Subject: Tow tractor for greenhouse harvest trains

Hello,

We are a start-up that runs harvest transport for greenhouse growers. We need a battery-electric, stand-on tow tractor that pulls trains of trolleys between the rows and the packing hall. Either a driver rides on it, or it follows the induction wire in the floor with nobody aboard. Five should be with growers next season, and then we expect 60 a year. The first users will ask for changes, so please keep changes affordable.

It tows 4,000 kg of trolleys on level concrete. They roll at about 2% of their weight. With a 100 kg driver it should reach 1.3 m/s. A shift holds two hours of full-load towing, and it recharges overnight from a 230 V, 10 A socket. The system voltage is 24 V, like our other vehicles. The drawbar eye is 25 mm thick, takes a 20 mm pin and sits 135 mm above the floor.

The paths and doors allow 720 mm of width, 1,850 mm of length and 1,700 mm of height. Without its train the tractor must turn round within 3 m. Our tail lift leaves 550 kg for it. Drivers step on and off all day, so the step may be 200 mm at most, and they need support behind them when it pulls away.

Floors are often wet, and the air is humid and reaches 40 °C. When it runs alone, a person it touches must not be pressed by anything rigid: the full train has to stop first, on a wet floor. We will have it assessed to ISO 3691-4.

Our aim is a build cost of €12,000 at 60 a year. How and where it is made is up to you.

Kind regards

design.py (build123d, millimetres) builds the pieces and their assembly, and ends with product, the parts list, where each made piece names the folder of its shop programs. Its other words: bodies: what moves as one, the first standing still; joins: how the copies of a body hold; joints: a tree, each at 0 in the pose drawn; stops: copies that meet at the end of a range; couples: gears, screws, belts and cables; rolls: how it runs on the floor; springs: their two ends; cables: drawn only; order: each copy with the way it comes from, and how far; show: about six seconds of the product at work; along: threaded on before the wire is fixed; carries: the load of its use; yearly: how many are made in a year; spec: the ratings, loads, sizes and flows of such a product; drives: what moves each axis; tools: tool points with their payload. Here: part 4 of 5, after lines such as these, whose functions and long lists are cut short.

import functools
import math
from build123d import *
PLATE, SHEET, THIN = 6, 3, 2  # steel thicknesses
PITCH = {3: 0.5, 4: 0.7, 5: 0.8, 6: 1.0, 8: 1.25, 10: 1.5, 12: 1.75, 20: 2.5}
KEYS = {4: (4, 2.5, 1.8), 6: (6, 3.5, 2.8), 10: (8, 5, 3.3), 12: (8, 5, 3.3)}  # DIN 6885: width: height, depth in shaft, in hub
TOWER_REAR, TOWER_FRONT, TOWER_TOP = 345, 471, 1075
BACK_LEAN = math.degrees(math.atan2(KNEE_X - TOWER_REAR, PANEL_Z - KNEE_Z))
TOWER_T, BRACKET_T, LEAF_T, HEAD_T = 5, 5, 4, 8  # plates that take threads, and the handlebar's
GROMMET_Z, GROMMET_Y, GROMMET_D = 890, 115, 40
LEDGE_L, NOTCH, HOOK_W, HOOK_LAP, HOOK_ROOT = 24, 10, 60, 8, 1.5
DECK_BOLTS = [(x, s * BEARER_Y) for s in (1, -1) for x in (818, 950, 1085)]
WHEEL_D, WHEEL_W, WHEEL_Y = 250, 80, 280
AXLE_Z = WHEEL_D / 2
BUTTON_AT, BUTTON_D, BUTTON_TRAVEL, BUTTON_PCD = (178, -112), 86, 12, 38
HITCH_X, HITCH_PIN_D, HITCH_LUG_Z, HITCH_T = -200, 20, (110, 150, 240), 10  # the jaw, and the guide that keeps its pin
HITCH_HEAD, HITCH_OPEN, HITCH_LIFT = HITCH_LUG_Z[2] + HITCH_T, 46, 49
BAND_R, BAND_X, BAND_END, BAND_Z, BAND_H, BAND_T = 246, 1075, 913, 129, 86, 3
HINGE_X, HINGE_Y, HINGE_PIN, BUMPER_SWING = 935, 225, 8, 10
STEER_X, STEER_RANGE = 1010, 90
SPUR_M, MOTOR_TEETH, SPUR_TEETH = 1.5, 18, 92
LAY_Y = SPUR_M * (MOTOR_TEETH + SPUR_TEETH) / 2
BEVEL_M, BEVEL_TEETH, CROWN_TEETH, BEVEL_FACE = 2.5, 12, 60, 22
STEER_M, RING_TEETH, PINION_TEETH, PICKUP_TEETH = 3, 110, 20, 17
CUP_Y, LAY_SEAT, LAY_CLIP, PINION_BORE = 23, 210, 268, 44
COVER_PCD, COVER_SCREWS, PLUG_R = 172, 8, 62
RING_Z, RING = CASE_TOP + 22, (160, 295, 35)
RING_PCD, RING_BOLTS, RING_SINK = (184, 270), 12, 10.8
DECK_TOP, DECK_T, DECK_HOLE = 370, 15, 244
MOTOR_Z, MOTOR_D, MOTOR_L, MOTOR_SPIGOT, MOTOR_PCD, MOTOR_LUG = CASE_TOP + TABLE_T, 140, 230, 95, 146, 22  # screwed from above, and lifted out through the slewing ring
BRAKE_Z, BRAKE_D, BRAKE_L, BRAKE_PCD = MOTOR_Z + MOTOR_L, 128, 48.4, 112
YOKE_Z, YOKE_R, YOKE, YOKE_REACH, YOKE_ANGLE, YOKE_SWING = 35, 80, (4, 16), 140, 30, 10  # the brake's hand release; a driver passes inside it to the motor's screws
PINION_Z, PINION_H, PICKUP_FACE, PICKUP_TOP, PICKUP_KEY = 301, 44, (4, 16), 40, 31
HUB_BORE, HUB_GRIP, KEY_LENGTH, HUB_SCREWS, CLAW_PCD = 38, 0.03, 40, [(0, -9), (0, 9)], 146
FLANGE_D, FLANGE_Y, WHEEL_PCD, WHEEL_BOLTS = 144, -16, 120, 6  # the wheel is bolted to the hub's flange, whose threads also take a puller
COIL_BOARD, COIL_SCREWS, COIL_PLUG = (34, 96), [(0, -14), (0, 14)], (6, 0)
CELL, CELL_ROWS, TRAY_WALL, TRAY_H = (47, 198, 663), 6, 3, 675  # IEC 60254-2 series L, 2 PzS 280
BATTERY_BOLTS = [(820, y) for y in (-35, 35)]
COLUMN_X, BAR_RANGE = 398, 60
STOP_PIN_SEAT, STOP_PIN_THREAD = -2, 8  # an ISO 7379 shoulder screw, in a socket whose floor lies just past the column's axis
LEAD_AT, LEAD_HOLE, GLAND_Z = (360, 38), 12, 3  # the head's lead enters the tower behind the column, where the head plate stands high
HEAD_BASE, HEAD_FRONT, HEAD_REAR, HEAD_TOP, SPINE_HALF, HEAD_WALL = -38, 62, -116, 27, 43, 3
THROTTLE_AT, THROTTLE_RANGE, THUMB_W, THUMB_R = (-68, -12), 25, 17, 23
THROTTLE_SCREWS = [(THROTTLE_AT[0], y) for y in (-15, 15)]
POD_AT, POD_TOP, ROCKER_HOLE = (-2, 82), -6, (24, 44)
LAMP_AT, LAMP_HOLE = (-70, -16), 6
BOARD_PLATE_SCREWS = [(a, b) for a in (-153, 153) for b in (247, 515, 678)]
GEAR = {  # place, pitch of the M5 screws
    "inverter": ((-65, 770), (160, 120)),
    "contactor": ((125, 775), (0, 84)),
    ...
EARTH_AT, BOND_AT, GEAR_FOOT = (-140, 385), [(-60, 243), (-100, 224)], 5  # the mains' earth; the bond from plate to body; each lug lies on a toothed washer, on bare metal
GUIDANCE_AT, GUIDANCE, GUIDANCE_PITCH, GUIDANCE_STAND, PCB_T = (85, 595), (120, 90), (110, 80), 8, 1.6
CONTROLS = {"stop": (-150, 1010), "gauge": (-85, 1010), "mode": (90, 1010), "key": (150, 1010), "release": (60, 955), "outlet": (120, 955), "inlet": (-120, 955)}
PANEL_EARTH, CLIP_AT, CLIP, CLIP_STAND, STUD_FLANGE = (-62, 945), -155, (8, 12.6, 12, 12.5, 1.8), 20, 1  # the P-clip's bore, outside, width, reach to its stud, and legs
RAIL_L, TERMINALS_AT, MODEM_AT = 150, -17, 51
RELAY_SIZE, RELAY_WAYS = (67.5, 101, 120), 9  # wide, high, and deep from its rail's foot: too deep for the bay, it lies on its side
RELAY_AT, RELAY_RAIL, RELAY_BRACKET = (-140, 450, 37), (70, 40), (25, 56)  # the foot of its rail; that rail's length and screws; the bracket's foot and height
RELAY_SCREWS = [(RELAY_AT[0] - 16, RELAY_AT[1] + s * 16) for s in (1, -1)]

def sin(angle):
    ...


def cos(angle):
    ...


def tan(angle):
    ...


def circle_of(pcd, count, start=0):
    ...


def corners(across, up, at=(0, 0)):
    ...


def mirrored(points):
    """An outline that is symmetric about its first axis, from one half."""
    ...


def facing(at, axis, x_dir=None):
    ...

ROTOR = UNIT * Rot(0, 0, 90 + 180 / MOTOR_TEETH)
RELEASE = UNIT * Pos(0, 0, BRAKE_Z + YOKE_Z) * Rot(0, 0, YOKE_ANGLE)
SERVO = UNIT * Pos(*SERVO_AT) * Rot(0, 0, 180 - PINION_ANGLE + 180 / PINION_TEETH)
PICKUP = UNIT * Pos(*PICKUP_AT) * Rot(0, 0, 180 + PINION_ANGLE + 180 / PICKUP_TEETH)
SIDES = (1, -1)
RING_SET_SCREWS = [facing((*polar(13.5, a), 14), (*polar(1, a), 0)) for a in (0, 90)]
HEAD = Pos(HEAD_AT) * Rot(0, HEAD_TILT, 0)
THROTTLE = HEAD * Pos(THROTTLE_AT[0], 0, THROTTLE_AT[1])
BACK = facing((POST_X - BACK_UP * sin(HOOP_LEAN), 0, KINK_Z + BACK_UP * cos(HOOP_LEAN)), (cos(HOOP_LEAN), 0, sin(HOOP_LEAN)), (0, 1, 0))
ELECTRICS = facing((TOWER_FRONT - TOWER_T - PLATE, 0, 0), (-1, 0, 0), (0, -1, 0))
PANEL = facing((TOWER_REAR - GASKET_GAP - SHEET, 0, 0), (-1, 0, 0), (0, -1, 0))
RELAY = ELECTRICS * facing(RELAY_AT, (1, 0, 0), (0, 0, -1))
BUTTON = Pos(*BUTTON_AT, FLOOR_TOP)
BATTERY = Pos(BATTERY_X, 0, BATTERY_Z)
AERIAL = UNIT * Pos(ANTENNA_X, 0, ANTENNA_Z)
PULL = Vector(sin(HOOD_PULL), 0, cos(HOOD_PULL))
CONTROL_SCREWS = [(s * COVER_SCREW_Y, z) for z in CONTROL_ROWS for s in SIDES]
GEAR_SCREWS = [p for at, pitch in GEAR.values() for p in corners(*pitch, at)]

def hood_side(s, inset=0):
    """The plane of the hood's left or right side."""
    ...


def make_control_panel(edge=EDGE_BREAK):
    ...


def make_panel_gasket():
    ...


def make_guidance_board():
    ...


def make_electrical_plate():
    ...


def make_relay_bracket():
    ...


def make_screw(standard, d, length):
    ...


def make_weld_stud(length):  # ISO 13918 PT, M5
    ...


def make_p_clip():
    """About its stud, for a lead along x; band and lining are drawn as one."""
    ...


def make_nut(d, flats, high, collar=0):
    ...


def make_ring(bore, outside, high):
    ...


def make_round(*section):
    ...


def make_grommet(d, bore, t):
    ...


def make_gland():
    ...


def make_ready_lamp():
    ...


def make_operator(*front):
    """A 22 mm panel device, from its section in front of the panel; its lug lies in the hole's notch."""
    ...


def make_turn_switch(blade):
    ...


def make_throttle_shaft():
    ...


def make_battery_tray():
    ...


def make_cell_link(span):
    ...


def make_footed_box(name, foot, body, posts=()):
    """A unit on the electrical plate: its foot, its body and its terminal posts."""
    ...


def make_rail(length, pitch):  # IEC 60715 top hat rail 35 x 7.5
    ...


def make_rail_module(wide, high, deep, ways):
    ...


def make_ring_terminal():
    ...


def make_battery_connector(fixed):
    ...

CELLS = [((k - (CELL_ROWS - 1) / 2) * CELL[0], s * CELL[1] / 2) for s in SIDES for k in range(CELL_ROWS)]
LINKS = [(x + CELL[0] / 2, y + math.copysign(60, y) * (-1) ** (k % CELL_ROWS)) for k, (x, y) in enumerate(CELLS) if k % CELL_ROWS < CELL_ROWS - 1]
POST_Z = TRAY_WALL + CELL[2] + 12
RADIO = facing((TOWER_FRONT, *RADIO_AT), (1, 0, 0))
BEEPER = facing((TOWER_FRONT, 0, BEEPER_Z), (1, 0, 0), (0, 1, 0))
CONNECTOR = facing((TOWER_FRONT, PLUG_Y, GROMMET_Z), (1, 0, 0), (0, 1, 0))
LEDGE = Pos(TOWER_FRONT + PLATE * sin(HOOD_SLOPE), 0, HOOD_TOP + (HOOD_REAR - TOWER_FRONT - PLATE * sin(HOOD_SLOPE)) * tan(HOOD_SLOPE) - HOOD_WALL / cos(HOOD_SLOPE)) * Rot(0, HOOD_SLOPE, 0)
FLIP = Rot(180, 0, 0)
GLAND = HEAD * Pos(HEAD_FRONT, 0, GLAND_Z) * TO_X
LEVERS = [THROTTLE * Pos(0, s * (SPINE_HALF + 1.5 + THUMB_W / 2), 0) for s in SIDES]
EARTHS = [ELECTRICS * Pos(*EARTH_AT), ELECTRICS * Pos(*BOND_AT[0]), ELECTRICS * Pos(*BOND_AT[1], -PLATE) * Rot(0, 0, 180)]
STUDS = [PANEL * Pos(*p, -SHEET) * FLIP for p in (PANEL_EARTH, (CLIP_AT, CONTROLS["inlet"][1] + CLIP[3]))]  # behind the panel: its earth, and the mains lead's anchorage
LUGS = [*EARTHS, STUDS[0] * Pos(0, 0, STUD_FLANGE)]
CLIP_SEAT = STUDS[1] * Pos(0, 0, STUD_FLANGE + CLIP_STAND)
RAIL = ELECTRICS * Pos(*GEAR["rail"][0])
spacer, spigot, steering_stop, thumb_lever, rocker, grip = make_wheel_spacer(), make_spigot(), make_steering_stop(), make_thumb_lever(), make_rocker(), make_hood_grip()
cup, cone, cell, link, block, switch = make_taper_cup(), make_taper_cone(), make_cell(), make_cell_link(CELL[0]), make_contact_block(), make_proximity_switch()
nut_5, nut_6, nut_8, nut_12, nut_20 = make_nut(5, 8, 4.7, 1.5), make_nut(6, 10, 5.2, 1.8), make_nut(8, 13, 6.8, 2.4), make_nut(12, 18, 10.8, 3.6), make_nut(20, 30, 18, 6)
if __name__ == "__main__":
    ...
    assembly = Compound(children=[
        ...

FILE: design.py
        THROTTLE * make_throttle_shaft(),  # Throttle shaft-1
        *[place * thumb_lever for place in LEVERS],  # Thumb lever
        *[place * Pos(0, 0, 1 - THUMB_R) * FLIP * make_round((4, 0), (5, 0), (5, -8), (4, -8)) for place in LEVERS],  # Lever insert
        *[place * Pos(0, 0, -THUMB_R) * FLIP * make_screw("ISO4026", 4, 20) for place in LEVERS],  # Lever screw
        *[HEAD * Pos(*p, POD_TOP) * rocker for p in mirrored([POD_AT])],  # Rocker switch
        HEAD * Pos(*LAMP_AT, HEAD_TOP) * make_ready_lamp(),  # Ready lamp-1
        GLAND * make_gland(),  # Head gland-1
        GLAND * Pos(0, 0, -HEAD_WALL) * FLIP * make_nut(12, 18, 6),  # Gland nut-1
        *[place * make_grommet(LEAD_HOLE, 8, TOWER_T) for place in (Pos(*LEAD_AT, TOWER_TOP), AERIAL * Pos(*COIL_PLUG, BRACKET_T))],  # Lead grommet

        facing((TOWER_FRONT, GROMMET_Y, GROMMET_Z), (1, 0, 0)) * make_grommet(GROMMET_D, 32, TOWER_T),  # Tower grommet-1

        BEEPER * make_round((0, -14), (22, -14), (22, 0), (32, 0), (32, 4), (28, 6), (0, 6)),  # Beeper-1
        BEEPER * Pos(0, 0, -TOWER_T - 6) * make_ring(22, 29, 6),  # Beeper nut-1
        RADIO * make_round((0, -14), (12, -14), (12, 0), (48, 0), (48, 9), (40, 15), (0, 15)),  # Radio aerial-1
        RADIO * Pos(0, 0, -TOWER_T) * FLIP * make_nut(12, 18, 6),  # Aerial nut-1
        PANEL * make_control_panel(),  # Control panel-1
        PANEL * Pos(0, 0, -SHEET) * make_panel_gasket(),  # Panel gasket-1
        *[PANEL * Pos(*p) * make_screw("ISO7380", 5, 10) for p in CONTROL_SCREWS],  # Panel screw
        PANEL * Pos(*CONTROLS["stop"]) * make_operator((29.5, 0), (29.5, 11), (18.3, 11), (18.3, 5), (0, 5)),  # Stop button-1
        PANEL * Pos(*CONTROLS["stop"]) * make_round((0, 10.2), (18, 10.2), (18, 20), (38, 20), (40, 21), (40, 29.5), (38.5, 33.5), (34.4, 36.4), (28, 38.5), (21, 39), (0, 39)),  # Stop button head-1
        PANEL * Pos(*CONTROLS["gauge"]) * make_operator((52, 0), (52, 10), (48, 12), (0, 12)),  # Battery gauge-1
        PANEL * Pos(*CONTROLS["mode"]) * make_turn_switch(8),  # Mode selector-1
        PANEL * Pos(*CONTROLS["key"]) * make_turn_switch(2.5),  # Key switch-1
        PANEL * Pos(*CONTROLS["release"]) * make_operator((29.5, 0), (29.5, 11), (24, 11), (24, 9), (0, 9)),  # Release button-1
        PANEL * Pos(*CONTROLS["outlet"]) * make_operator((32, 0), (32, 8), (13, 8), (13, -10), (0, -10)),  # Outlet-1
        PANEL * Pos(*CONTROLS["inlet"]) * make_operator((34, 0), (34, 16), (30, 18), (0, 18)),  # Mains inlet-1
        *[PANEL * Pos(*p, -SHEET) * block for p in CONTROLS.values()],  # Contact block
        STUDS[0] * make_weld_stud(12),  # Earth stud-1
        STUDS[1] * make_weld_stud(30),  # Clip stud-1
        CLIP_SEAT * FLIP * make_ring(5.3, 10, CLIP_STAND),  # Clip spacer-1
        CLIP_SEAT * make_p_clip(),  # Mains clip-1
        *[place * nut_5 for place in (LUGS[-1] * Pos(0, 0, 1.4), CLIP_SEAT * Pos(0, 0, CLIP[4]))],  # Stud nut
        ELECTRICS * make_electrical_plate(),  # Electrical plate-1
        *[ELECTRICS * Pos(*p) * make_screw("ISO4762", 5, 12) for p in BOARD_PLATE_SCREWS],  # Plate screw
        ELECTRICS * Pos(*GEAR["inverter"][0]) * make_footed_box("inverter", (180, 140), (146, 136, 50), [(a, 45) for a in (-56, -28, 0, 28, 56)]),  # Traction inverter-1
        ELECTRICS * Pos(*GEAR["contactor"][0]) * make_footed_box("contactor", (50, 98), (48, 68, 52), [(-12, 15), (12, 15)]),  # Main contactor-1
        ELECTRICS * Pos(*GEAR["fuse"][0]) * make_footed_box("fuse", (32, 108), (30, 80, 24), [(0, -28), (0, 28)]),  # Main fuse-1
        ELECTRICS * Pos(*GEAR["branch fuses"][0]) * make_footed_box("branch fuses", (102, 54), (72, 50, 20), corners(44, 24)),  # Branch fuses-1
        ELECTRICS * Pos(*GEAR["servo amplifier"][0]) * make_footed_box("servo amplifier", (130, 110), (100, 106, 45)),  # Steering controller-1
        ELECTRICS * Pos(*GEAR["charger"][0]) * make_footed_box("charger", (250, 110), (220, 106, 58)),  # Charger-1
        RAIL * make_rail(RAIL_L, GEAR["rail"][1][0]),  # Mounting rail-1
        ELECTRICS * make_relay_bracket(),  # Relay bracket-1
        *[ELECTRICS * Pos(*p, SHEET) * make_screw("ISO7380", 5, 8) for p in RELAY_SCREWS],  # Relay bracket screw
        RELAY * make_rail(*RELAY_RAIL),  # Relay rail-1
        *[RELAY * Pos(*p, 1) * make_screw("ISO7380", 5, 12) for p in corners(RELAY_RAIL[1], 0)],  # Relay rail screw
        *[RELAY * Pos(*p, -SHEET) * FLIP * nut_5 for p in corners(RELAY_RAIL[1], 0)],  # Relay rail nut
        *[ELECTRICS * Pos(*p, GEAR_FOOT) * make_screw("ISO7380", 5, 10) for p in GEAR_SCREWS if p[1] != GEAR["rail"][0][1]],  # Gear screw
        *[ELECTRICS * Pos(*p, 1) * make_screw("ISO7380", 5, 6) for p in corners(*GEAR["rail"][1], GEAR["rail"][0])],  # Rail screw
        *[place * Pos(0, 0, 0.6) * make_ring_terminal() for place in LUGS],  # Earth terminal
        *[place * make_ring(5.3, 10, 0.6) for place in LUGS],  # Earth washer
        *[place * Pos(0, 0, 1.4) * make_screw("ISO7380", 5, 6) for place in EARTHS],  # Earth screw
        RELAY * make_rail_module(*RELAY_SIZE, RELAY_WAYS),  # Safety relay-1
        RAIL * Pos(TERMINALS_AT, 0) * make_rail_module(96, 60, 48, 12),  # Fused terminals-1
        RAIL * Pos(MODEM_AT, 0) * make_rail_module(36, 90, 60, 4),  # Radio modem-1
        ELECTRICS * Pos(*GUIDANCE_AT, GUIDANCE_STAND) * make_guidance_board(),  # Guidance board-1
        *[ELECTRICS * Pos(*p) * make_ring(3.2, 6, GUIDANCE_STAND) for p in corners(*GUIDANCE_PITCH, GUIDANCE_AT)],  # Board spacer
        *[ELECTRICS * Pos(*p, GUIDANCE_STAND + PCB_T) * make_screw("ISO7045", 3, 14) for p in corners(*GUIDANCE_PITCH, GUIDANCE_AT)],  # Board screw
        CONNECTOR * Pos(35, 0) * make_battery_connector(True),  # Battery socket-1
        CONNECTOR * Pos(-35, 0) * make_battery_connector(False),  # Battery plug-1
        *[CONNECTOR * Pos(*p, 15) * make_screw("ISO4762", 5, 20) for p in corners(0, 28, (35, 0))],  # Socket screw
        BATTERY * make_battery_tray(),  # Battery tray-1
        *[BATTERY * Pos(*p, TRAY_WALL) * cell for p in CELLS],  # Cell
        *[BATTERY * Pos(*p, POST_Z) * link for p in LINKS],  # Cell link
        BATTERY * Pos(CELLS[CELL_ROWS - 1][0], 0, POST_Z) * Rot(0, 0, 90) * make_cell_link(CELL[1] - 120),  # Row link-1
        *[BATTERY * Pos(*p, TRAY_WALL + CELL[2]) * make_round((0, 0), (34, 0), (34, 14), (12, 18), (12, 32), (0, 32)) for p in CELLS],  # Filler plug
        *[Pos(*p, DECK_TOP + PLATE) * make_screw("ISO4017", 10, 20) for p in BATTERY_BOLTS],  # Battery bolt
    ])


# ======== The product
GREY, GREEN, BLACK, ZINC = "#47474b paint", "#7ed957 plastic", "black plastic", "zinc steel"
S235, S355, C45, GEAR_STEEL, FREE_STEEL, ALU, ALU_SHEET = "mild steel S235", "structural steel S355", "steel C45", "alloy steel 42CrMo4", "free-cutting steel 11SMnPb30", "aluminium 6061-T6", "aluminium 5052-H32"


def made(material, finish, *names, **more):
    return {name: {"folder": name.lower().replace(" ", "_"), "material": material, "finish": finish, **more} for name in names}


def unit(bought, material, finish, grams, threads=None, **more):
    return {"bought": bought, "material": material, "finish": finish, "grams": grams, **({"threads": threads} if threads else {}), **more}


def tapped_at(d, places, z0, z1, pitch=None, male=False):
    return [{"male": male, "d": d, "pitch": pitch or PITCH[d], "from": [*p, z0], "to": [*p, z1]} for p in places]


def stud(d, pitch, z0, z1):
    return tapped_at(d, [(0, 0)], z0, z1, pitch, True)


def each(name, *numbers):
    """Copies of a piece: the first n, or from one number to another."""
    first, last = (1, *numbers)[-2:]
    return [f"{name}-{k}" for k in range(first, last + 1)]


def one(*names):
    return [name if name[-1].isdigit() else f"{name}-1" for name in names]


def joined(how, host, *others):
    return [[*one(other, host), how] for other in others]


def put(copies, way=None, travel=None, **more):
    step = {"put": one(copies) if isinstance(copies, str) else copies, **more}
    return step if way is None else {**step, "from": list(way), "travel": travel}


def group(name, way, travel, *steps, **more):
    return [{"group": name, "steps": list(steps)}, put([f"@{name}"], way, travel, **more)]


def hinge(name, on, moves, at, axis, **more):
    return {"name": name, "type": "hinge", "on": on, "moves": moves, "at": list(at), "axis": list(axis), **more}


def spot(frame, *at):
    return list((frame * Pos(*at)).position)


def way(frame, *direction):
    return list((frame * Pos(*direction)).position - frame.position)


PX, NX, PY, NY, PZ, NZ = (1, 0, 0), (-1, 0, 0), (0, 1, 0), (0, -1, 0), (0, 0, 1), (0, 0, -1)
MOTOR = "AC induction motor 24 V 1.5 kW 3000 rpm, 4.8 N m, 10 N m peak, oil-tight flange with four lugs, two shaft ends, temperature sensor"
BRAKE = "spring-applied brake with the 9 N m spring set and a self-returning hand release lever, 24 V, bore 19, 128 x 48.4"  # 230 N m at the wheel, which the tyre's grip bears
ENCODER = "magnetic encoder ring and reader 41, bore 15, 16384 steps"
SLEWING = "sealed crossed roller slewing ring 160 x 295 x 35, static 173 kN"
STEERING = "brushless servo gear motor 24 V 300 W, planetary gearbox 50:1, 60 rpm, 40 N m, 60 N m peak"
ABSOLUTE = "absolute multi-turn shaft encoder 58 mm with bearing flange and keyed shaft, 24 V, CANopen"
TAPERS, LAY_TAPERS = "taper roller bearing 30208, 40 x 80 x 19.75", "taper roller bearing 30205, 25 x 52 x 16.25"
WHEEL_BEARINGS = "sealed ball bearing 6205-2RS C3, 25 x 52 x 15"  # the hub's tight seats take up part of its greater clearance
BEVELS = "hardened bevel gear set, module 2.5, 12 and 60 teeth"
THROTTLES = "Hall throttle unit 5 V with two opposed channels, centring spring and through shaft"
STOP = "emergency stop button 22 mm, 40 mm head, twist release, 2 NC"
TRACTION_BATTERY = "lead-acid traction battery 24 V 280 Ah, 12 cells 2 PzS in a coated tray, central filling"
PLUGS = "two-pole battery connector 175 A, keyed for 24 V"
PANEL_THREAD = stud(22, 1.5, -1, -14)
# Screws that go into metal, and have no lock nut or toothed washer, carry a dry locking patch to DIN 267-28.
STANDARD = {
    "ISO7380 M5x12": ["Blank screw", "Relay rail screw"], "ISO7040 M5": ["Stud nut", "Relay rail nut"], "ISO4017 M10x35": ["Wheel bolt"],
    "ISO7380 M5x8": ["Duct screw", "Relay bracket screw"], "ISO4017 M8x55": ["Axle bolt"], "ISO7040 M8": ["Axle bolt nut"], "ISO7089 M20": ["Axle washer"], "ISO7040 M20": ["Axle nut"],
    "BEARING 6005": ["Column bearing inner", "Column bearing outer"],
    "ISO4017 M12x35": ["Hitch bolt"], "ISO7040 M12": ["Hitch nut"], "ISO10642 M5x10": ["Tread screw"], "ISO7380 M6x14": ["End screw"],
    "ISO4762 M5x12": ["Guide screw", "Plate screw"], "ISO10642 M5x16": ["Pedal screw"], "ISO4035 M12x1": ["Switch nut", "Aerial nut"], "ISO7380 M8x20": ["Spigot screw"],
    "ISO7040 M6": ["Bracket nut", "Column nut"], "ISO4762 M6x65": ["Brake screw", "Pad screw"], "ISO7089 M6": ["Pad washer"], "NYLON M4": ["Band washer"], "ISO4017 M6x40": ["Rest screw"],
    "ISO4032 M6": ["Rest nut"], "ORING 156x2.5": ["Cover seal"], "ORING 86.5x2": ["Cap ring"], "ORING 33x4": ["Drag ring"], "ISO4762 M6x20": ["Case cover screw"], "ISO4762 M8x25": ["Case screw"],
    "ISO2338 8x24": ["Case dowel"], "ISO4762 M6x35": ["Motor screw"], "ISO4762 M3x10": ["Reader screw"], "ISO4026 M4x6": ["Ring set screw"], "ISO4762 M10x40": ["Ring screw", "Deck screw"],
    "ISO4762 M10x75": ["Post screw"], "ISO4762 M8x20": ["Steering motor screw", "Hub screw", "Antenna bolt", "Guard bolt"], "ISO4762 M10x30": ["Bearer screw"], "ISO4762 M5x20": ["Steering encoder screw", "Socket screw"],
    "TAPPING 2.9x9.5": ["Coil screw"], "TAPPING 2.9x13": ["Antenna screw"], "ISO10642 M5x12": ["Housing screw"], "MAGNET 6x3": ["Sensor magnet", "Hood magnet"],
    "ISO7380 M4x10": ["Cap screw"], "ISO7045 M3x6": ["Sensor screw"], "ISO4762 M6x45": ["Column bolt"], "INSERT M4x8": ["Shell insert", "Lever insert"], "INSERT M5x10": ["Loop insert"],
    "ISO7380 M4x16": ["Head screw"], "ISO7380 M5x16": ["Loop screw"], "ISO4026 M4x20": ["Lever screw"], "ISO7380 M5x10": ["Gear screw", "Cover screw", "Panel screw"], "ISO7380 M5x6": ["Rail screw", "Earth screw"],
    "ISO7045 M3x14": ["Board screw"], "ISO4017 M10x20": ["Battery bolt"], "ISO4035 M12x1.5": ["Gland nut"], "FOOT 20x6": ["Hood pad"],
}
PRESS_ON = "solid rubber press-on tyre 250 x 80 - 170 on a steel band, 600 kg"  # as sold the band is 0.4 under its hub; drawn 0.09 under
PIECES = {
    **made(S235, GREY, "Battery floor", "Side wall", "Tower front", "Tower back", "Bulkhead", "Drive deck", "Nose skirt", "Hood ledge", "Hood boss", "Platform rib", "Platform floor", "Platform rim",
           "Axle tube", "Fender", "Post", "Bumper lug", "Nose blank", "Service cover", "Cable duct", "Hoop", "Back bracket", "Bumper leaf", "Head socket", "Deck bearer", "Battery runner",
           "Control panel", "Mud guard"),
    **made(S235, ZINC, "Hitch plate", "Hitch lug", "Hitch rest", "Pedal bracket", "End washer", "Hub washer", "Sensor cap", "Relay bracket"),
    **made(S355, GREY, "Head plate"),
    **made(S355, ZINC, "Steering stop"),
    **made(C45, GREY, "Drive hub", "Wheel centre"),
    **made(C45, ZINC, "Hitch pin", "Spigot", "Stub axle", "Turntable"),
    **made(GEAR_STEEL, "bright steel", "Wheel shaft", "Spur gear", "Motor pinion"),
    **made(GEAR_STEEL, "blackened steel", "Steering pinion"),
    **made(FREE_STEEL, "bright steel", "Wheel spacer", "Cone spacer"),
    **made(FREE_STEEL, ZINC, "Stop post", "Hitch collar"),
    **made("stainless steel 304", "stainless steel", "Antenna bracket", "Plunger", "Button spring", "Hitch spring", "Column", "Cover shim", "Vent pipe"),
    **made("cast iron", "#33557a paint", "Gear case"),
    **made(ALU, "aluminium", "Case cover", "Column housing"),
    **made(ALU, "#e4e4e4 paint", "Rear hub"),
    **made(ALU_SHEET, "aluminium", "Tread plate", "Holder", "Holder floor", "Electrical plate", "Encoder plate"),
    **made("acetal (POM)", "#505054 plastic", "Hub cap", "Foot button", "Plunger guide", "Encoder pinion", "Deck bush", "Drag drum"),
    **made("ABS", GREEN, "Hood"),
    **made("ABS", BLACK, "Hood hook"),
    **made("PC", GREEN, "Bumper band"),
    **made("PA12", "#4d4d51 plastic", "Head shell", "Left loop", "Right loop"),
    **made("PA12", BLACK, "Thumb lever", "Antenna housing"),
    **made("plywood", "plywood", "Pad board"),
    **made("foam", "black rubber", "Back pad", "Cover gasket", "Panel gasket"),
    **made("FR4", "green", "Guidance board", "Antenna board"),
    **{name: {"bought": size} for size, names in STANDARD.items() for name in names},
    **{name: {"bought": size, "finish": ZINC} for name, size in (("Band screw", "ISO7380 M4x8"), ("Bracket bolt", "ISO7380 M6x50"), ("Button screw", "ISO10642 M4x12"))},
    "Hood grip": unit("snap-in recessed grip 102 x 50", "PA6", BLACK, 18),
    "Hood knob": unit("star knob 25, M6x20 stud, DIN 6336", "PA6", BLACK, 12, stud(6, 1, 0, -20)),
    "Rear tyre": unit("solid rubber stretch-on tyre 250 x 80 for a beaded 120 mm rim, block tread, 400 kg", "rubber", "black rubber", 4000),
    "Drive tyre": unit(PRESS_ON, "rubber", "black rubber", 2100), "Tyre band": unit(PRESS_ON, "steel", "blackened steel", 1880),
    "Proximity switch": unit("inductive safety proximity switch M12 x 1, 24 V, 4 mm, two self-testing outputs, with lead", "brass", "nickel", 25, stud(12, 1, -1, -40)),
    "Hood switch": unit("sealed magnetic reed switch M12 x 1, 24 V, opened by its magnet, with lead", "brass", "nickel", 25, stud(12, 1, -1, -40)),
    "Radio aerial": unit("low-profile puck aerial with M12 x 1 stud and coaxial lead", "ABS", BLACK, 45, stud(12, 1, -1, -14)),
    "Tee nut": unit("tee nut M6 x 9, four prongs, steel", "mild steel", ZINC, 3.8, tapped_at(6, [(0, 0)], -7.7, 1.3)),
    "Pad spacer": unit("aluminium spacer 6.4 x 14 x 50", "aluminium", "aluminium", 16),
    "Hoop sleeve": unit("stainless spacer 6.4 x 10 x 35", "stainless steel", "stainless steel", 13),
    "Keeper pin": unit("centre-grooved pin 8 x 100, stainless, ISO 8742", "stainless steel", "stainless steel", 40),
    "Hinge pin": unit("centre-grooved pin 8 x 80, stainless, ISO 8742", "stainless steel", "stainless steel", 32),
    "Stop pin": unit("shoulder screw 10 x 40, M8, ISO 7379, 12.9", GEAR_STEEL, "blackened steel", 38.9, stud(STOP_PIN_THREAD, PITCH[STOP_PIN_THREAD], -2.8, -13)),
    "Shim": unit("shim ring DIN 988 63 x 80 x 0.5, chosen at assembly", "steel", "bright steel", 7.5),
    "Pinion shim": unit("shim ring DIN 988 42 x 52 x 0.5, chosen at assembly", "steel", "bright steel", 2.8),
    "Breather": unit("gearbox breather M6 with sintered filter, brass, with its seal", "brass", "brass", 5, stud(6, 1, -1, -6)),
    "Earth stud": unit("weld stud M5 x 12, ISO 13918 PT, steel 4.8, copper plated", "mild steel", "copper", 1.6, stud(5, PITCH[5], 2, 12)),
    "Clip stud": unit("weld stud M5 x 30, ISO 13918 PT, steel 4.8, copper plated", "mild steel", "copper", 3.9, stud(5, PITCH[5], 2, 30)),
    "Clip spacer": unit("aluminium round spacer M5 x 20, plain, outside 10", "aluminium", "aluminium", 3),
    "Mains clip": unit("rubber-lined steel P-clip for an 8 mm lead and an M5 screw", "mild steel", ZINC, 6),
    "Earth terminal": unit("tinned cable lug for M5 and 2.5 mm2, DIN 46234", "copper, tinned", "tin", 0.85),
    "Earth washer": unit("toothed lock washer DIN 6797 A 5.3", "spring steel", ZINC, 0.2),
    "Board spacer": unit("nylon spacer 3.2 x 6 x 8", "PA6", "white plastic", 0.2),
    "Oil plug": unit("screw plug DIN908 M10x1, steel, with its seal", S235, ZINC, 7.3, stud(10, 1, -1.5, -8)),
    "Shaft seal": unit("rotary shaft seal 50 x 68 x 8, type A, nbr", "rubber", "black rubber", 28),
    "Seal sleeve": unit("hardened inner ring 40 x 50 x 22, plunge-ground for shaft seals", "bearing steel 100Cr6", "ground steel", 118),
    "Column seal": unit("V-ring seal VA-30, nbr", "rubber", "black rubber", 2),
    "Plunger wiper": unit("rod wiper 16 x 22 x 3, nbr", "rubber", "black rubber", 1),
    "Wheel bearing outer": unit(WHEEL_BEARINGS, "bearing steel 100Cr6", "ground steel", 85),
    "Wheel bearing inner": unit(WHEEL_BEARINGS, "bearing steel 100Cr6", "ground steel", 45),
    "Pinion bearing outer": unit(LAY_TAPERS, "bearing steel 100Cr6", "ground steel", 50),
    "Pinion bearing inner": unit(LAY_TAPERS, "bearing steel 100Cr6", "ground steel", 100),
    "Taper cup": unit(TAPERS, "bearing steel 100Cr6", "ground steel", 139),
    "Taper cone": unit(TAPERS, "bearing steel 100Cr6", "ground steel", 281),
    "Crown wheel": unit(BEVELS + ": wheel", "case-hardening steel 16MnCr5", "blackened steel", 2200),
    "Bevel pinion": unit(BEVELS + ": pinion shaft", "case-hardening steel 16MnCr5", "blackened steel", 400),
    **{name: unit(f"parallel key DIN6885 A {w} x {KEYS[w][0]} x {length}, steel C45", C45, "bright steel", round(w * KEYS[w][0] * length * 0.0074, 1))
       for name, w, length in (("Crown key", 12, KEY_LENGTH), ("Hub key", 10, KEY_LENGTH), ("Spur key", 6, 22), ("Motor key", 4, 16), ("Encoder key", 4, 16), ("Brake key", 6, 20), ("Steering key", 6, 32))},
    "Bore circlip": unit("bore circlip DIN 472 52 x 2, groove 55 x 2.15", "spring steel", "blackened steel", 8.8, flexible=True),
    "Spur circlip": unit("shaft circlip DIN 471 20 x 1.2, groove 19 x 1.3", "spring steel", "blackened steel", 1.3, flexible=True),
    "Motor circlip": unit("shaft circlip DIN 471 12 x 1, groove 11.5 x 1.1", "spring steel", "blackened steel", 0.5, flexible=True),
    "Column circlip": unit("shaft circlip DIN 471 25 x 1.2, groove 23.9 x 1.3", "spring steel", "blackened steel", 1.9, flexible=True),
    "Motor stator": unit(MOTOR, "steel", "#2b2b2e paint", 10500, tapped_at(6, circle_of(BRAKE_PCD, 3, 90), MOTOR_L, MOTOR_L - 16)),
    "Motor rotor": unit(MOTOR, "steel", "bright steel", 4300),
    "Brake body": unit(BRAKE, S235, ZINC, 2344),
    "Brake disc": unit(BRAKE, "steel", "blackened steel", 255),
    "Brake lever": unit(BRAKE, S235, ZINC, 190),
    "Encoder ring": unit(ENCODER, S235, "blackened steel", 112, [{"male": False, "d": 4, "pitch": PITCH[4], "from": spot(p, 0, 0, 0), "to": spot(p, 0, 0, -6)} for p in RING_SET_SCREWS]),
    "Encoder reader": unit(ENCODER, "zinc", "zinc", 32),
    "Slewing ring inner": unit(SLEWING, "bearing steel 100Cr6", "ground steel", 4854),
    "Slewing ring outer": unit(SLEWING, "bearing steel 100Cr6", "ground steel", 6546, tapped_at(10, circle_of(RING_PCD[1], RING_BOLTS), RING[2], 0)),
    "Steering motor": unit(STEERING, "steel", "#2b2b2e paint", 4600),
    "Steering motor shaft": unit(STEERING, "steel", "bright steel", 450, tapped_at(6, [(0, 0)], PINION_Z - DECK_TOP + 1, PINION_Z - DECK_TOP + 17)),
    "Steering encoder": unit(ABSOLUTE, "aluminium", "aluminium", 380),
    "Steering encoder shaft": unit(ABSOLUTE, "stainless steel", "stainless steel", 130, tapped_at(6, [(0, 0)], PINION_Z + PICKUP_FACE[0] - DECK_TOP, PINION_Z + PICKUP_FACE[0] - DECK_TOP + 16)),
    "Angle sensor": unit("contactless Hall angle sensor 5 V, 22 mm, two channels", "PBT-GF30", BLACK, 15),
    "Throttle unit": unit(THROTTLES, "PA6", BLACK, 90, [t for u, y in THROTTLE_SCREWS for t in tapped_at(4, [(0, y)], HEAD_BASE - THROTTLE_AT[1], HEAD_BASE - THROTTLE_AT[1] + 10)]),
    "Throttle shaft": unit(THROTTLES, "stainless steel", "stainless steel", 70),
    "Rocker switch": unit("sealed snap-in rocker switch 24 V 2 A, oval bezel", "PA6", "#14142c plastic", 30),
    "Ready lamp": unit("sealed snap-in LED indicator for a 6 mm hole, 5 V 5 mA, with leads", "PC", "#c8c8cc plastic", 1),
    "Head gland": {"bought": "GLAND M12", "finish": BLACK},
    # Each grommet has a skin that is pierced and grips its cables; it is drawn open
    "Lead grommet": unit("rubber grommet for a 12 mm hole, 12 x 8, 5 mm panel", "rubber", "black rubber", 1.2, flexible=True),
    "Tower grommet": unit("rubber grommet for a 40 mm hole, 40 x 32, 5 mm panel", "rubber", "black rubber", 7, flexible=True),
    "Floor grommet": unit("rubber grommet for a 50 mm hole, 50 x 42, 6 mm panel", "rubber", "black rubber", 10, flexible=True),
    "Beeper": unit("panel beeper 22 mm, 24 V 0.5 W", "PA6", BLACK, 15, PANEL_THREAD),
    "Beeper nut": unit("panel nut M22 x 1.5", "PA6", BLACK, 3, tapped_at(22, [(0, 0)], 0, 6, 1.5)),
    "Stop button": unit(STOP, "PA6", "yellow plastic", 14, PANEL_THREAD),
    "Stop button head": unit(STOP, "PA6", "red plastic", 14),
    "Battery gauge": unit("battery gauge and hour meter 24 V, 52 mm, 22 mm mount", "PA6", BLACK, 40, PANEL_THREAD),
    "Mode selector": unit("panel selector switch 22 mm, manual or wire, two contacts, 24 V 3 A", "PA6", BLACK, 25, PANEL_THREAD),
    "Key switch": unit("panel key switch 22 mm, 2 positions, maintained, 24 V 6 A", "zinc", "chrome", 45, PANEL_THREAD),
    "Release button": unit("flush push button 22 mm, momentary, 2 NO, 24 V 3 A", "PA6", "blue plastic", 18, PANEL_THREAD),
    "Outlet": unit("panel socket ISO 4165, 24 V 5 A", "PA6", BLACK, 20, PANEL_THREAD),
    "Mains inlet": unit("three-pole panel inlet 230 V 10 A with cap, IP67", "PA6", "blue plastic", 25, PANEL_THREAD),
    "Contact block": unit("screw-on contact and terminal block for 22 mm panel devices", "PA6", "grey plastic", 30, tapped_at(22, [(0, 0)], 0, -13, 1.5)),
    "Traction inverter": unit("AC traction inverter 24 V 180 A, CAN, with contactor and brake outputs", "aluminium", BLACK, 1700),
    "Main contactor": unit("DC contactor 24 V 200 A, coil 12 W", "PA6", "grey plastic", 420),
    "Main fuse": unit("strip fuse 150 A 48 V in a covered holder", "PA6", "red plastic", 120),
    "Branch fuses": unit("two bolt-down fuses 40 A 58 V in a covered holder", "PA6", "red plastic", 90),
    "Steering controller": unit("servo controller 24 V 30 A, CAN, with safe torque off", "aluminium", "aluminium", 600),
    "Charger": unit("sealed battery charger 230 V to 24 V 25 A with mains fuse, thermal cut-out, enable input and drive interlock", "aluminium", "aluminium", 2400),
    "Mounting rail": unit(f"top hat rail 35 x 7.5, {RAIL_L} long", "steel", ZINC, 48),
    "Relay rail": unit(f"top hat rail 35 x 7.5, {RELAY_RAIL[0]} long", "steel", ZINC, 22),
    "Safety relay": unit("configurable two-channel safety relay 24 V with speed and direction monitor and delayed output, 67.5 x 101 x 120, plug-in terminals, clips on a rail", "PA6", "yellow plastic", 380),
    "Fused terminals": unit("terminal block 24 V with four 5 A fuses, clips on a rail", "PA6", "grey plastic", 180),
    "Radio modem": unit("radio modem 24 V 2 W, CAN, clips on a rail", "PA6", "blue plastic", 140),
    "Battery socket": unit(PLUGS, "PC", "red plastic", 140),
    "Battery plug": unit(PLUGS, "PC", "red plastic", 140),
    "Battery tray": unit(TRACTION_BATTERY, "steel", "#2b2b2e paint", 25000),
    "Cell": unit(TRACTION_BATTERY, "PP", "#d8d8d0 plastic", 16000),
    "Cell link": unit(TRACTION_BATTERY, "copper", "black rubber", 70),
    "Row link": unit(TRACTION_BATTERY, "copper", "black rubber", 90),
    "Filler plug": unit(TRACTION_BATTERY, "PP", "yellow plastic", 25),
}

BODIES = {
    "frame": one("Battery floor"),
    "steered unit": one("Turntable", "Gear case", "Case cover", "Cover shim", "Cover seal", "Shaft seal", "Shim", "Bore circlip", "Motor stator", "Brake body", "Encoder plate", "Encoder reader",
                        "Slewing ring inner", "Stop post", "Post screw", "Antenna bracket", "Antenna housing", "Antenna board", "Lead grommet-2", "Vent pipe", "Breather", "Mud guard") + each("Guard bolt", 2) + each("Pinion shim", 2)
    + each("Case cover screw", COVER_SCREWS) + each("Oil plug", 2) + each("Taper cup", 2) + each("Pinion bearing outer", 2) + each("Case screw", 6) + each("Case dowel", 2) + each("Motor screw", 4)
    + each("Brake screw", 3) + each("Reader screw", 2) + each("Ring screw", RING_BOLTS - 1) + each("Antenna bolt", 2) + each("Coil screw", 2) + each("Antenna screw", 4),
    "drive wheel": one("Wheel shaft", "Crown wheel", "Crown key", "Hub key", "Drive hub", "Wheel centre", "Drive tyre", "Tyre band", "Hub washer", "Seal sleeve") + each("Hub screw", 2) + each("Taper cone", 2)
    + each("Wheel bolt", WHEEL_BOLTS) + each("End washer", 3, 5) + each("End screw", 3, 5),
    "pinion shaft": one("Bevel pinion", "Cone spacer", "Spur gear", "Spur key", "Spur circlip") + each("Pinion bearing inner", 2),
    "rotor": one("Motor rotor", "Motor pinion", "Motor key", "Motor circlip", "Brake disc", "Brake key", "Encoder ring") + each("Ring set screw", 2),
    "brake lever": one("Brake lever"),
    "steering output": one("Steering motor shaft", "Steering pinion", "Steering key", "End washer-2", "End screw-2"),
    "encoder input": one("Steering encoder shaft", "Encoder pinion", "Encoder key", "End washer-6", "End screw-6"),
    **{f"{side} wheel": [f"{name}-{k}" for name in ("Rear hub", "Rear tyre", "Hub cap", "Cap ring")] + each("Wheel bearing outer", 2 * k - 1, 2 * k) for k, side in ((1, "left"), (2, "right"))},
    "handlebar": one("Column", "Column circlip", "Stop pin", "Drag drum", "Column seal", "Sensor magnet", "Head socket", "Column bolt", "Column nut", "Head plate", "Head shell", "Left loop", "Right loop", "Throttle unit", "Ready lamp", "Head gland", "Gland nut")
    + each("Drag ring", 2) + each("Column bearing inner", 2) + each("Shell insert", 4) + each("Loop insert", 6) + each("Head screw", 6) + each("Loop screw", 6) + each("Rocker switch", 2),
    "thumb levers": one("Throttle shaft") + each("Thumb lever", 2) + each("Lever insert", 2) + each("Lever screw", 2),
    "foot button": one("Plunger", "Foot button", "End washer-1", "End screw-1") + each("Button screw", 3),
    "left leaf": one("Bumper leaf-1", "Bumper band") + each("Band screw", 5) + each("Band washer", 5),  # the band belongs to both leaves, and bends between them
    "right leaf": one("Bumper leaf-2") + each("Band screw", 6, 10) + each("Band washer", 6, 10),
    "stop head": one("Stop button head"),
    "hitch pin": one("Hitch pin", "Keeper pin", "Hitch collar"),
}
JOINS = [
    *[join for wall in each("Side wall", 2) for join in joined("weld", wall, "Battery floor", "Tower front", "Tower back", "Bulkhead", "Nose skirt", "Platform floor")],  # MAG
    *joined("weld", "Tower front", "Hood ledge", "Tower back", "Battery floor", *each("Battery runner", 2)), *joined("weld", "Bulkhead", "Battery floor"), *joined("weld", "Nose skirt", "Hood boss"),
    *[join for k in (1, 2) for join in joined("weld", f"Side wall-{k}", f"Deck bearer-{k}") + joined("glue", f"Side wall-{k}", *each("Hood pad", 2 * k - 1, 2 * k))],
    *joined("weld", "Platform rim", "Platform floor", "Axle tube", *each("Fender", 2), *each("Post", 2)), *joined("weld", "Tower back", "Platform floor", "Battery floor"),
    *[join for k in (1, 2) for join in joined("weld", f"Platform rib-{k}", f"Side wall-{k}", "Platform floor", "Platform rim", "Axle tube")],
    *[[f"Bumper lug-{k}", f"Side wall-{k}", "weld"] for k in (1, 2)], *joined("weld", "Hitch plate", "Hitch rest", *each("Hitch lug", 3)), *joined("press", "Hitch pin", "Keeper pin"), *joined("weld", "Head plate", "Head socket"),
    *joined("weld", "Holder", "Holder floor"),  # TIG
    *joined("weld", "Control panel", "Earth stud", "Clip stud"),  # stud-welded on the bare sheet
    *joined("snap", "Hood", *each("Hood grip", 2)), *joined("snap", "Head shell", "Ready lamp", *each("Rocker switch", 2)), *joined("glue", "Pad board", "Back pad"), *joined("glue", "Column", "Sensor magnet"),
    *joined("glue", "Service cover", "Cover gasket"), *joined("glue", "Control panel", "Panel gasket"), *joined("press", "Plunger guide", "Plunger wiper"),
    *joined("glue", "Hood", "Hood hook"), *joined("glue", "Hood hook", "Hood magnet"), *joined("snap", "Drive deck", *each("Deck bush", 2)),
    *[join for k in (1, 2) for join in joined("press", f"Rear hub-{k}", f"Rear tyre-{k}", f"Cap ring-{k}", *each("Wheel bearing outer", 2 * k - 1, 2 * k))],
    *[[f"Hinge pin-{k}", f"Bumper lug-{k}", "press"] for k in (1, 2)], *joined("press", "Pad board", *each("Tee nut", 4)),
    *joined("press", "Gear case", "Shaft seal", *each("Case dowel", 2)), *joined("press", "Case cover", "Taper cup-2"), *joined("press", "Wheel shaft", "Seal sleeve", "Drive hub", *each("Taper cone", 2)),
    *joined("press", "Wheel centre", "Tyre band"), *joined("press", "Bevel pinion", *each("Pinion bearing inner", 2)),
    *joined("press", "Column", "Column seal", *each("Column bearing inner", 2)), *joined("press", "Column housing", *each("Column bearing outer", 2)),
    *joined("press", "Drag drum", *each("Drag ring", 2)),
    *joined("press", "Head shell", *each("Shell insert", 4)), *joined("press", "Left loop", *each("Loop insert", 3)), *joined("press", "Right loop", *each("Loop insert", 4, 6)),  # all inserts are heat-set
    *[[f"Lever insert-{k}", f"Thumb lever-{k}", "press"] for k in (1, 2)], *joined("snap", "Mounting rail", "Fused terminals", "Radio modem"), *joined("snap", "Relay rail", "Safety relay"),
]
JOINTS = [
    hinge("steering", "frame", "steered unit", (STEER_X, 0, RING_Z), PZ, range=[-STEER_RANGE, STEER_RANGE]),
    hinge("traction", "steered unit", "drive wheel", (STEER_X, 0, AXLE_Z), PY),
    hinge("pinion shaft", "steered unit", "pinion shaft", (STEER_X, LAY_Y, LAY_SEAT), PZ),
    hinge("rotor", "steered unit", "rotor", (STEER_X, 0, MOTOR_Z), PZ),
    hinge("brake release", "steered unit", "brake lever", spot(RELEASE, 0, 0, 0), way(RELEASE, 0, -1, 0), range=[0, YOKE_SWING], holds_by=one("Brake body", "Brake lever")),  # the brake's springs return it
    hinge("steering output", "frame", "steering output", spot(SERVO, 0, 0, DECK_TOP), PZ),
    hinge("encoder input", "frame", "encoder input", spot(PICKUP, 0, 0, DECK_TOP), PZ),
    hinge("left wheel", "frame", "left wheel", (0, WHEEL_Y, AXLE_Z), PY),
    hinge("right wheel", "frame", "right wheel", (0, -WHEEL_Y, AXLE_Z), PY),
    hinge("handlebar", "frame", "handlebar", (COLUMN_X, 0, TOWER_TOP), PZ, range=[-BAR_RANGE, BAR_RANGE], holds_by=one("Drag ring", "Column housing")),
    hinge("throttle", "handlebar", "thumb levers", spot(THROTTLE, 0, 0, 0), PY, range=[-THROTTLE_RANGE, THROTTLE_RANGE], holds_by=one("Throttle unit", "Throttle shaft")),  # the unit's own spring returns it to the middle
    hinge("left bumper", "frame", "left leaf", (HINGE_X, HINGE_Y, BAND_Z), PZ, range=[0, BUMPER_SWING]),
    hinge("right bumper", "frame", "right leaf", (HINGE_X, -HINGE_Y, BAND_Z), NZ, range=[0, BUMPER_SWING]),
    {"name": "foot button", "type": "slide", "on": "frame", "moves": "foot button", "at": spot(BUTTON, 0, 0, 0), "axis": NZ, "range": [0, BUTTON_TRAVEL]},
    {"name": "emergency stop", "type": "slide", "on": "frame", "moves": "stop head", "at": spot(PANEL, *CONTROLS["stop"], 0), "axis": PX, "range": [0, 5], "holds_by": one("Stop button", "Stop button head")},
    {"name": "hitch pin", "type": "turn-slide", "on": "frame", "moves": "hitch pin", "at": [HITCH_X, 0, HITCH_LUG_Z[1]], "axis": PZ, "range": [0, HITCH_LIFT]},  # lifted and given a quarter turn, it lies in the rest
]
STOPS = [
    *[{"joint": "handlebar", "at": s * BAR_RANGE, "between": one("Stop pin", "Column housing")} for s in SIDES],
    *[{"joint": f"{side} bumper", "at": at, "between": [f"Bumper leaf-{k}", f"{other}-{k}"]} for k, side in ((1, "left"), (2, "right")) for at, other in ((0, "Rest screw"), (BUMPER_SWING, "Side wall"))],
    {"joint": "hitch pin.slide", "at": 0, "between": one("Hitch pin", "Hitch lug-3")}, {"joint": "hitch pin.slide", "at": HITCH_LIFT, "between": one("Hitch collar", "Hitch lug-3")},
    {"joint": "foot button", "at": 0, "between": one("End washer-1", "Plunger guide")}, {"joint": "foot button", "at": BUTTON_TRAVEL, "between": one("Foot button", "Tread plate")},
]
COUPLES = [
    {"follows": "pinion shaft", "drive": "traction", "ratio": CROWN_TEETH / BEVEL_TEETH * -1, "between": one("Bevel pinion", "Crown wheel")},
    {"follows": "rotor", "drive": "pinion shaft", "ratio": -SPUR_TEETH / MOTOR_TEETH, "between": one("Motor pinion", "Spur gear")},
    {"follows": "steering output", "drive": "steering", "ratio": -RING_TEETH / PINION_TEETH, "between": one("Steering pinion", "Turntable")},
    {"follows": "encoder input", "drive": "steering", "ratio": -RING_TEETH / PICKUP_TEETH, "between": one("Encoder pinion", "Turntable")},
]


def rear_wheel(k, out):
    inward = [-v for v in out]
    inner, outer = each("Wheel bearing inner", 2 * k - 1, 2 * k), each("Wheel bearing outer", 2 * k - 1, 2 * k)
    return [
        put(f"Stub axle-{k}", out, 100), put(f"Axle bolt-{k}", PX, 60), put(f"Axle bolt nut-{k}", NX, 25),
        *group(f"rear wheel {k}", out, 100, put(f"Rear hub-{k}"), put(f"Rear tyre-{k}", out, 90), put([inner[0], outer[0]], inward, 30), put(f"Wheel spacer-{k}", out, 70), put([inner[1], outer[1]], out, 50)),
        put(f"Axle washer-{k}", out, 40), put(f"Axle nut-{k}", out, 40), *group(f"cap {k}", out, 30, put(f"Hub cap-{k}"), put(f"Cap ring-{k}", inward, 15)),
    ]


def bumper_side(k, out):
    inward = [-v for v in out]
    return [
        put(f"Switch nut-{2 * k - 1}", out, 20), put(f"Proximity switch-{k}", out, 60), put(f"Switch nut-{2 * k}", inward, 25),
        *group(f"rest {k}", inward, 45, put(f"Rest screw-{k}"), put(f"Rest nut-{k}", out, 45)), put(f"Bumper leaf-{k}", out, 40), put(f"Hinge pin-{k}", NZ, 90),
    ]


HEAD_UP, HEAD_DOWN, BACK_OUT, BACK_IN = way(HEAD, 0, 0, 1), way(HEAD, 0, 0, -1), way(BACK, 0, 0, -1), way(BACK, 0, 0, 1)
BACK_SLOPE = (-cos(BACK_LEAN), 0, -sin(BACK_LEAN))
THROUGH_OPENING, OVER_RIM = [[0, 0, -250], [-200, 0, 0]], [[0, 0, 300], [-700, 0, 0]]
ORDER = [
    # the body, welded in a jig and then coated
    put("Battery floor"), put("Side wall-1", PY, 50), put("Side wall-2", NY, 50), put("Bulkhead", PZ, 400), put("Tower front", PZ, 1100), put("Tower back", NX, 200),
    put(each("Deck bearer", 2), PZ, 200), put(each("Battery runner", 2), PX, 50),
    put("Nose skirt", PX, 150), put("Hood boss", PX, 30), put("Hood ledge", PX, 50), put("Bumper lug-1", PY, 30), put("Bumper lug-2", NY, 30), put(each("Platform rib", 2), NX, 200),
    put("Platform floor", NX, 200), put("Platform rim", NX, 300),
    put("Axle tube", PY, 520), put("Fender-1", PY, 120), put("Fender-2", NY, 120), put(each("Post", 2), PZ, 200),
    put("Drive deck", PZ, 200), put(each("Bearer screw", len(DECK_BOLTS)), PZ, 40), put(each("Hood pad", 2), PY, 15), put(each("Hood pad", 3, 4), NY, 15),
    # platform
    *rear_wheel(1, PY), *rear_wheel(2, NY),
    *group("hitch", NX, 50, put("Hitch plate"), put("Hitch rest", NX, 30), put(each("Hitch lug", 3), NX, 30)), put("Tread plate", path=OVER_RIM), put(each("Tread screw", 6), path=OVER_RIM), put(each("Hitch bolt", 4), NX, 45),
    put(one("Hitch nut-1", "Hitch nut-3"), path=[[30, 0, 0], [0, 0, -120]]), put(one("Hitch nut-2", "Hitch nut-4"), path=[[30, 0, 0], [0, 0, 300]]),
    *group("hitch spring", NX, 60, put("Hitch collar"), put("Hitch spring", PZ, 25)), put("Hitch pin", PZ, 155), put("Keeper pin", NY, 80),

    *group("plunger guide", NZ, 30, put("Plunger guide"), put("Plunger wiper", PZ, 25)), put(each("Guide screw", 3), NZ, 70), put("Button spring", PZ, 40), put("Plunger", PZ, 90), put("End washer-1", NZ, 20), put("End screw-1", NZ, 25),
    put("Foot button", PZ, 20), put(each("Button screw", 3), PZ, 20),
    *group("pedal switch", NZ, 80, put("Pedal bracket"), put("Proximity switch-3", PX, 60), put("Switch nut-5", PX, 45), put("Switch nut-6", NX, 25)), put(each("Pedal screw", 2), PZ, 25),
    # nose and bumper
    *bumper_side(1, PY), *bumper_side(2, NY),
    # drive unit, built on the bench and raised into the deck
    *group("drive unit", NZ, 400,
           put("Gear case"), put("Shaft seal", PY, 160), put("Shim-1", PY, 140), put("Taper cup-1", PY, 140), put(each("Case dowel", 2), PZ, 30), put("Pinion shim-1", PZ, 100), put("Pinion bearing outer-1", PZ, 100),
           *group("bevel pinion", PZ, 140, put("Bevel pinion"), put("Pinion bearing inner-1", PZ, 100), put("Cone spacer", PZ, 80), put("Pinion bearing inner-2", PZ, 60)),
           put("Pinion bearing outer-2", PZ, 60), put("Pinion shim-2", PZ, 40), put("Bore circlip", PZ, 40), put("Spur key", path=[[0, 5, 0], [0, 0, 40]]), put("Spur gear", PZ, 40), put("Spur circlip", PZ, 10),
           *group("wheel shaft", PY, 220, put("Wheel shaft"), put("Taper cone-1", NY, 110), put("Seal sleeve", NY, 90), put("Crown key", PX, 20), put("Crown wheel", PY, 80), put("Taper cone-2", PY, 30)),
           put("Hub key", PX, 8), put("Drive hub", NY, 70), put("Hub washer", NY, 20), put(each("Hub screw", 2), NY, 30),  # pressed on through the open drum, against the shaft's own end
           *group("cover", PY, 40, put("Case cover"), put("Taper cup-2", NY, 25), put("Cover shim", NY, 25), put("Cover seal", NY, 20)), put(each("Case cover screw", COVER_SCREWS), PY, 30), put(each("Oil plug", 2), PY, 15),
           put("Turntable", PZ, 30), put(each("Case screw", 6), PZ, 45), put("Antenna bracket", NZ, 20), put(each("Antenna bolt", 2), NZ, 25), put("Lead grommet-2", PZ, 15),
           put("Mud guard", NZ, 20), put(each("Guard bolt", 2), NZ, 25),
           *group("drive wheel", NY, 110, put("Wheel centre"), put(one("Drive tyre", "Tyre band"), NY, 90), put(each("End washer", 3, 5), NY, 10), put(each("End screw", 3, 5), NY, 20)),
           put(each("Wheel bolt", WHEEL_BOLTS), NY, 40),
           *group("antenna", NZ, 30, put("Antenna housing"), put("Antenna board", PZ, 30), put(each("Coil screw", 2), PZ, 30)), put(each("Antenna screw", 4), PZ, 20),
           put(one("Slewing ring inner", "Slewing ring outer"), PZ, 30), put(each("Ring screw", RING_BOLTS - 1), PZ, 50)),
    put("Stop post", PZ, 40), put("Post screw", PZ, 80), put(each("Steering stop", 2), PZ, 20), put(each("Deck screw", RING_BOLTS), PZ, 50),
    *group("motor", PZ, 150, put(one("Motor stator", "Motor rotor")), put("Motor key", way(ROTOR, 1, 0, 0), 10), put("Motor pinion", NZ, 30), put("Motor circlip", NZ, 10),
           put("Brake key", way(ROTOR, 1, 0, 0), 15), put(one("Brake body", "Brake disc", "Brake lever"), PZ, 90), put("Encoder plate", PZ, 30), put(each("Brake screw", 3), PZ, 70),
           put(one("Encoder ring", "Encoder reader"), PZ, 30), put("Ring set screw-1", way(ROTOR, 1, 0, 0), 15), put("Ring set screw-2", way(ROTOR, 0, 1, 0), 15), put(each("Reader screw", 2), PZ, 20)),
    put(each("Motor screw", 4), PZ, 40), *group("vent", None, None, put("Vent pipe"), put("Breather", PZ, 15), path=[[0, 0, 85], [-100, 0, 0]]), put("Nose blank", PZ, 180), put(each("Blank screw", 2), PX, 20),
    *group("steering motor", PZ, 100, put(one("Steering motor", "Steering motor shaft")), put("Steering key", way(SERVO, 1, 0, 0), 10), put("Steering pinion", NZ, 50), put("End washer-2", NZ, 10), put("End screw-2", NZ, 20)),
    put(each("Steering motor screw", 4), PZ, 30),
    *group("steering encoder", PZ, 90, put(one("Steering encoder", "Steering encoder shaft")), put("Encoder key", way(PICKUP, 1, 0, 0), 10), put("Encoder pinion", NZ, 45),
           put("End washer-6", NZ, 10), put("End screw-6", NZ, 20)),
    put(each("Steering encoder screw", 4), PZ, 30), put("Bumper band", PX, 450),
    *[step for name in ("Band washer", "Band screw") for step in (put(each(name, 5), PY, 15), put(each(name, 6, 10), NY, 15))],
    # tower
    put("Beeper", PX, 25), put("Beeper nut", NX, 200), put("Radio aerial", PX, 25), put("Aerial nut", NX, 200), put("Tower grommet", PX, 15), put("Lead grommet", PZ, 15),
    *group("hood switch", PX, 50, put("Hood switch"), put("Switch nut-7", PX, 25)), put("Switch nut-8", NX, 200),
    put(each("Deck bush", 2), PZ, 25), put(each("Floor grommet", 2), NZ, 15), put("Cable duct", NZ, 30), put(each("Duct screw", 4), NZ, 15),
    *group("column", None, None, put("Column housing"), put(one("Column bearing inner", "Column bearing outer"), PZ, 20), put("Column", PZ, 100),
           *group("drag", NZ, 70, put("Drag drum"), put("Drag ring-1", PZ, 30), put("Drag ring-2", NZ, 15)),
           put(one("Column bearing inner-2", "Column bearing outer-2"), NZ, 30), put("Column circlip", NZ, 15), put("Stop pin", PX, 60), put("Sensor magnet", NZ, 15),
           put("Sensor cap", NZ, 10), put(each("Cap screw", 3), NZ, 20), put("Angle sensor", NZ, 15), put(each("Sensor screw", 2), NZ, 15), path=THROUGH_OPENING),
    put(each("Housing screw", 4), PZ, 20), put("Column seal", PZ, 40),
    *group("control panel", NX, 60, put("Control panel"), put(one("Earth stud", "Clip stud"), PX, 10), put("Panel gasket", PX, 10), put(one("Stop button", "Stop button head"), NX, 25),
           put(one("Battery gauge", "Mode selector", "Key switch", "Release button", "Outlet", "Mains inlet"), NX, 25), put(each("Contact block", len(CONTROLS)), PX, 25),
           put(one("Earth washer-4", "Clip spacer"), PX, 35), put(one("Earth terminal-4", "Mains clip"), PX, 20), put(each("Stud nut", 2), PX, 15)),
    put(each("Panel screw", len(CONTROL_SCREWS)), NX, 15),
    *group("electrics", NX, 200, put("Electrical plate"), put(one("Traction inverter", "Main contactor", "Main fuse", "Branch fuses", "Steering controller", "Charger", "Mounting rail"), NX, 20),
           put(each("Gear screw", len(GEAR_SCREWS) - 2), NX, 20), put(each("Rail screw", 2), NX, 20),
           *group("relay bracket", NX, 80, put("Relay bracket"), put("Relay rail", NY, 20), put(each("Relay rail screw", 2), NY, 20), put(each("Relay rail nut", 2), PY, 15)),
           put(each("Relay bracket screw", 2), NX, 20), put(one("Fused terminals", "Radio modem"), NX, 20),
           put(each("Board spacer", 4), NX, 10), put("Guidance board", NX, 10), put(each("Board screw", 4), NX, 20)),
    put(each("Plate screw", 6), NX, 200), put("Safety relay", path=[[0, -20, 0], [-200, 0, 0]]), *[put(each(name, 3), NX, 200) for name in ("Earth washer", "Earth terminal", "Earth screw")],
    *group("service cover", NX, 30, put("Service cover"), put("Cover gasket", PX, 10)), put(each("Cover screw", 4), NX, 15), put(each("Cover screw", 5, 8), BACK_SLOPE, 15),
    # handlebar
    *group("head", PZ, 50, put("Head plate"), put("Head socket", NZ, 30), put(one("Throttle unit", "Throttle shaft"), HEAD_UP, 20), put(each("Head screw", 2), HEAD_DOWN, 20),
           *group("shell", HEAD_UP, 70, put("Head shell"), put(each("Shell insert", 4), HEAD_DOWN, 15), put(each("Rocker switch", 2) + one("Ready lamp"), HEAD_UP, 25), put("Head gland", way(HEAD, 1, 0, 0), 15),
                  put("Gland nut", path=[way(HEAD, -12, 0, 0), way(HEAD, 0, 0, -70)])),
           put(each("Head screw", 3, 6), HEAD_DOWN, 20), *[step for k, out in ((1, PY), (2, NY)) for step in group(f"lever {k}", out, 25, put(f"Thumb lever-{k}"), put(f"Lever insert-{k}", HEAD_DOWN, 15))],
           put(each("Lever screw", 2), HEAD_DOWN, 25),
           *group("left loop", PY, 100, put("Left loop"), put(each("Loop insert", 3), HEAD_DOWN, 15)), *group("right loop", NY, 100, put("Right loop"), put(each("Loop insert", 4, 6), HEAD_DOWN, 15)),
           put(each("Loop screw", 6), HEAD_DOWN, 25)),
    put("Column bolt", NY, 55), put("Column nut", PY, 20),
    # backrest
    put(each("Spigot", 2), PZ, 100), put("Hoop", PZ, 80), put(each("Spigot screw", 4), NX, 30), put(each("Hoop sleeve", 2), PY, 40), put(each("Hoop sleeve", 3, 4), NY, 40), put("Back bracket", BACK_OUT, 60),
    put(each("Bracket bolt", 2), PY, 60), put(each("Bracket bolt", 3, 4), NY, 60), put(each("Bracket nut", 2), NY, 20), put(each("Bracket nut", 3, 4), PY, 20), put(each("Pad spacer", 4), BACK_IN, 30),
    *group("pad", BACK_IN, 40, put("Pad board"), put(each("Tee nut", 4), BACK_IN, 15), put("Back pad", BACK_IN, 40)),
    *group("holder", BACK_OUT, 30, put("Holder"), put("Holder floor", BACK_OUT, 120)), put(each("Pad washer", 2), BACK_OUT, 10), put(each("Pad screw", 4), BACK_OUT, 67),
    # battery and hood
    put("Battery socket", PX, 30), put(each("Socket screw", 2), PX, 30),
    *group("battery", PZ, 1100, put("Battery tray"), *[put(each("Cell", len(CELLS))[k:CELL_ROWS * (k // CELL_ROWS + 1):2], PZ, 720) for k in (0, 1, CELL_ROWS, CELL_ROWS + 1)],
           put(one("Row link") + each("Cell link", len(LINKS)) + each("Filler plug", len(CELLS)), PZ, 60)),
    put(each("Battery bolt", 2), PZ, 30), put("Battery plug", NY, 30),
    *group("hood", None, None, put("Hood"), put("Hood hook", way(LEDGE, 0, 0, -1), 20), put("Hood magnet", way(LEDGE, 0, 0, -1), 10),
           put("Hood grip-1", hood_side(1).z_dir, 25), put("Hood grip-2", hood_side(-1).z_dir, 25),
           path=[way(LEDGE, HOOK_LAP + 2, 0, 0), list(PULL * 600)]),
    put("Hood knob", PX, 30),
]


def cable(d, finish, *points, bend=5):
    """A cable in straight runs with corners of that many diameters' radius. A corner is a place on the frame, or (body, place)."""
    bodies, places = zip(*[(p[0], Vector(*p[1])) if isinstance(p[0], str) else ("frame", Vector(*p)) for p in points])
    runs = [b - a for a, b in zip(places, places[1:])]
    through = [(bodies[0], places[0], runs[0])]
    for k, (before, after) in enumerate(zip(runs, runs[1:]), 1):
        room = min(before.length * (0.9 if k == 1 else 0.49), after.length * (0.9 if k == len(runs) - 1 else 0.49), bend * d * tan(before.get_angle(after) / 2) + 5)
        through += [(bodies[k], places[k] - before.normalized() * room, before), (bodies[k], places[k] + after.normalized() * room, after)]
    through.append((bodies[-1], places[-1], runs[-1]))
    return {"d": d, "finish": finish, "through": [[body, list(at), list(run.normalized())] for body, at, run in through]}


def bay(*points):
    return [spot(ELECTRICS, *p) for p in points]
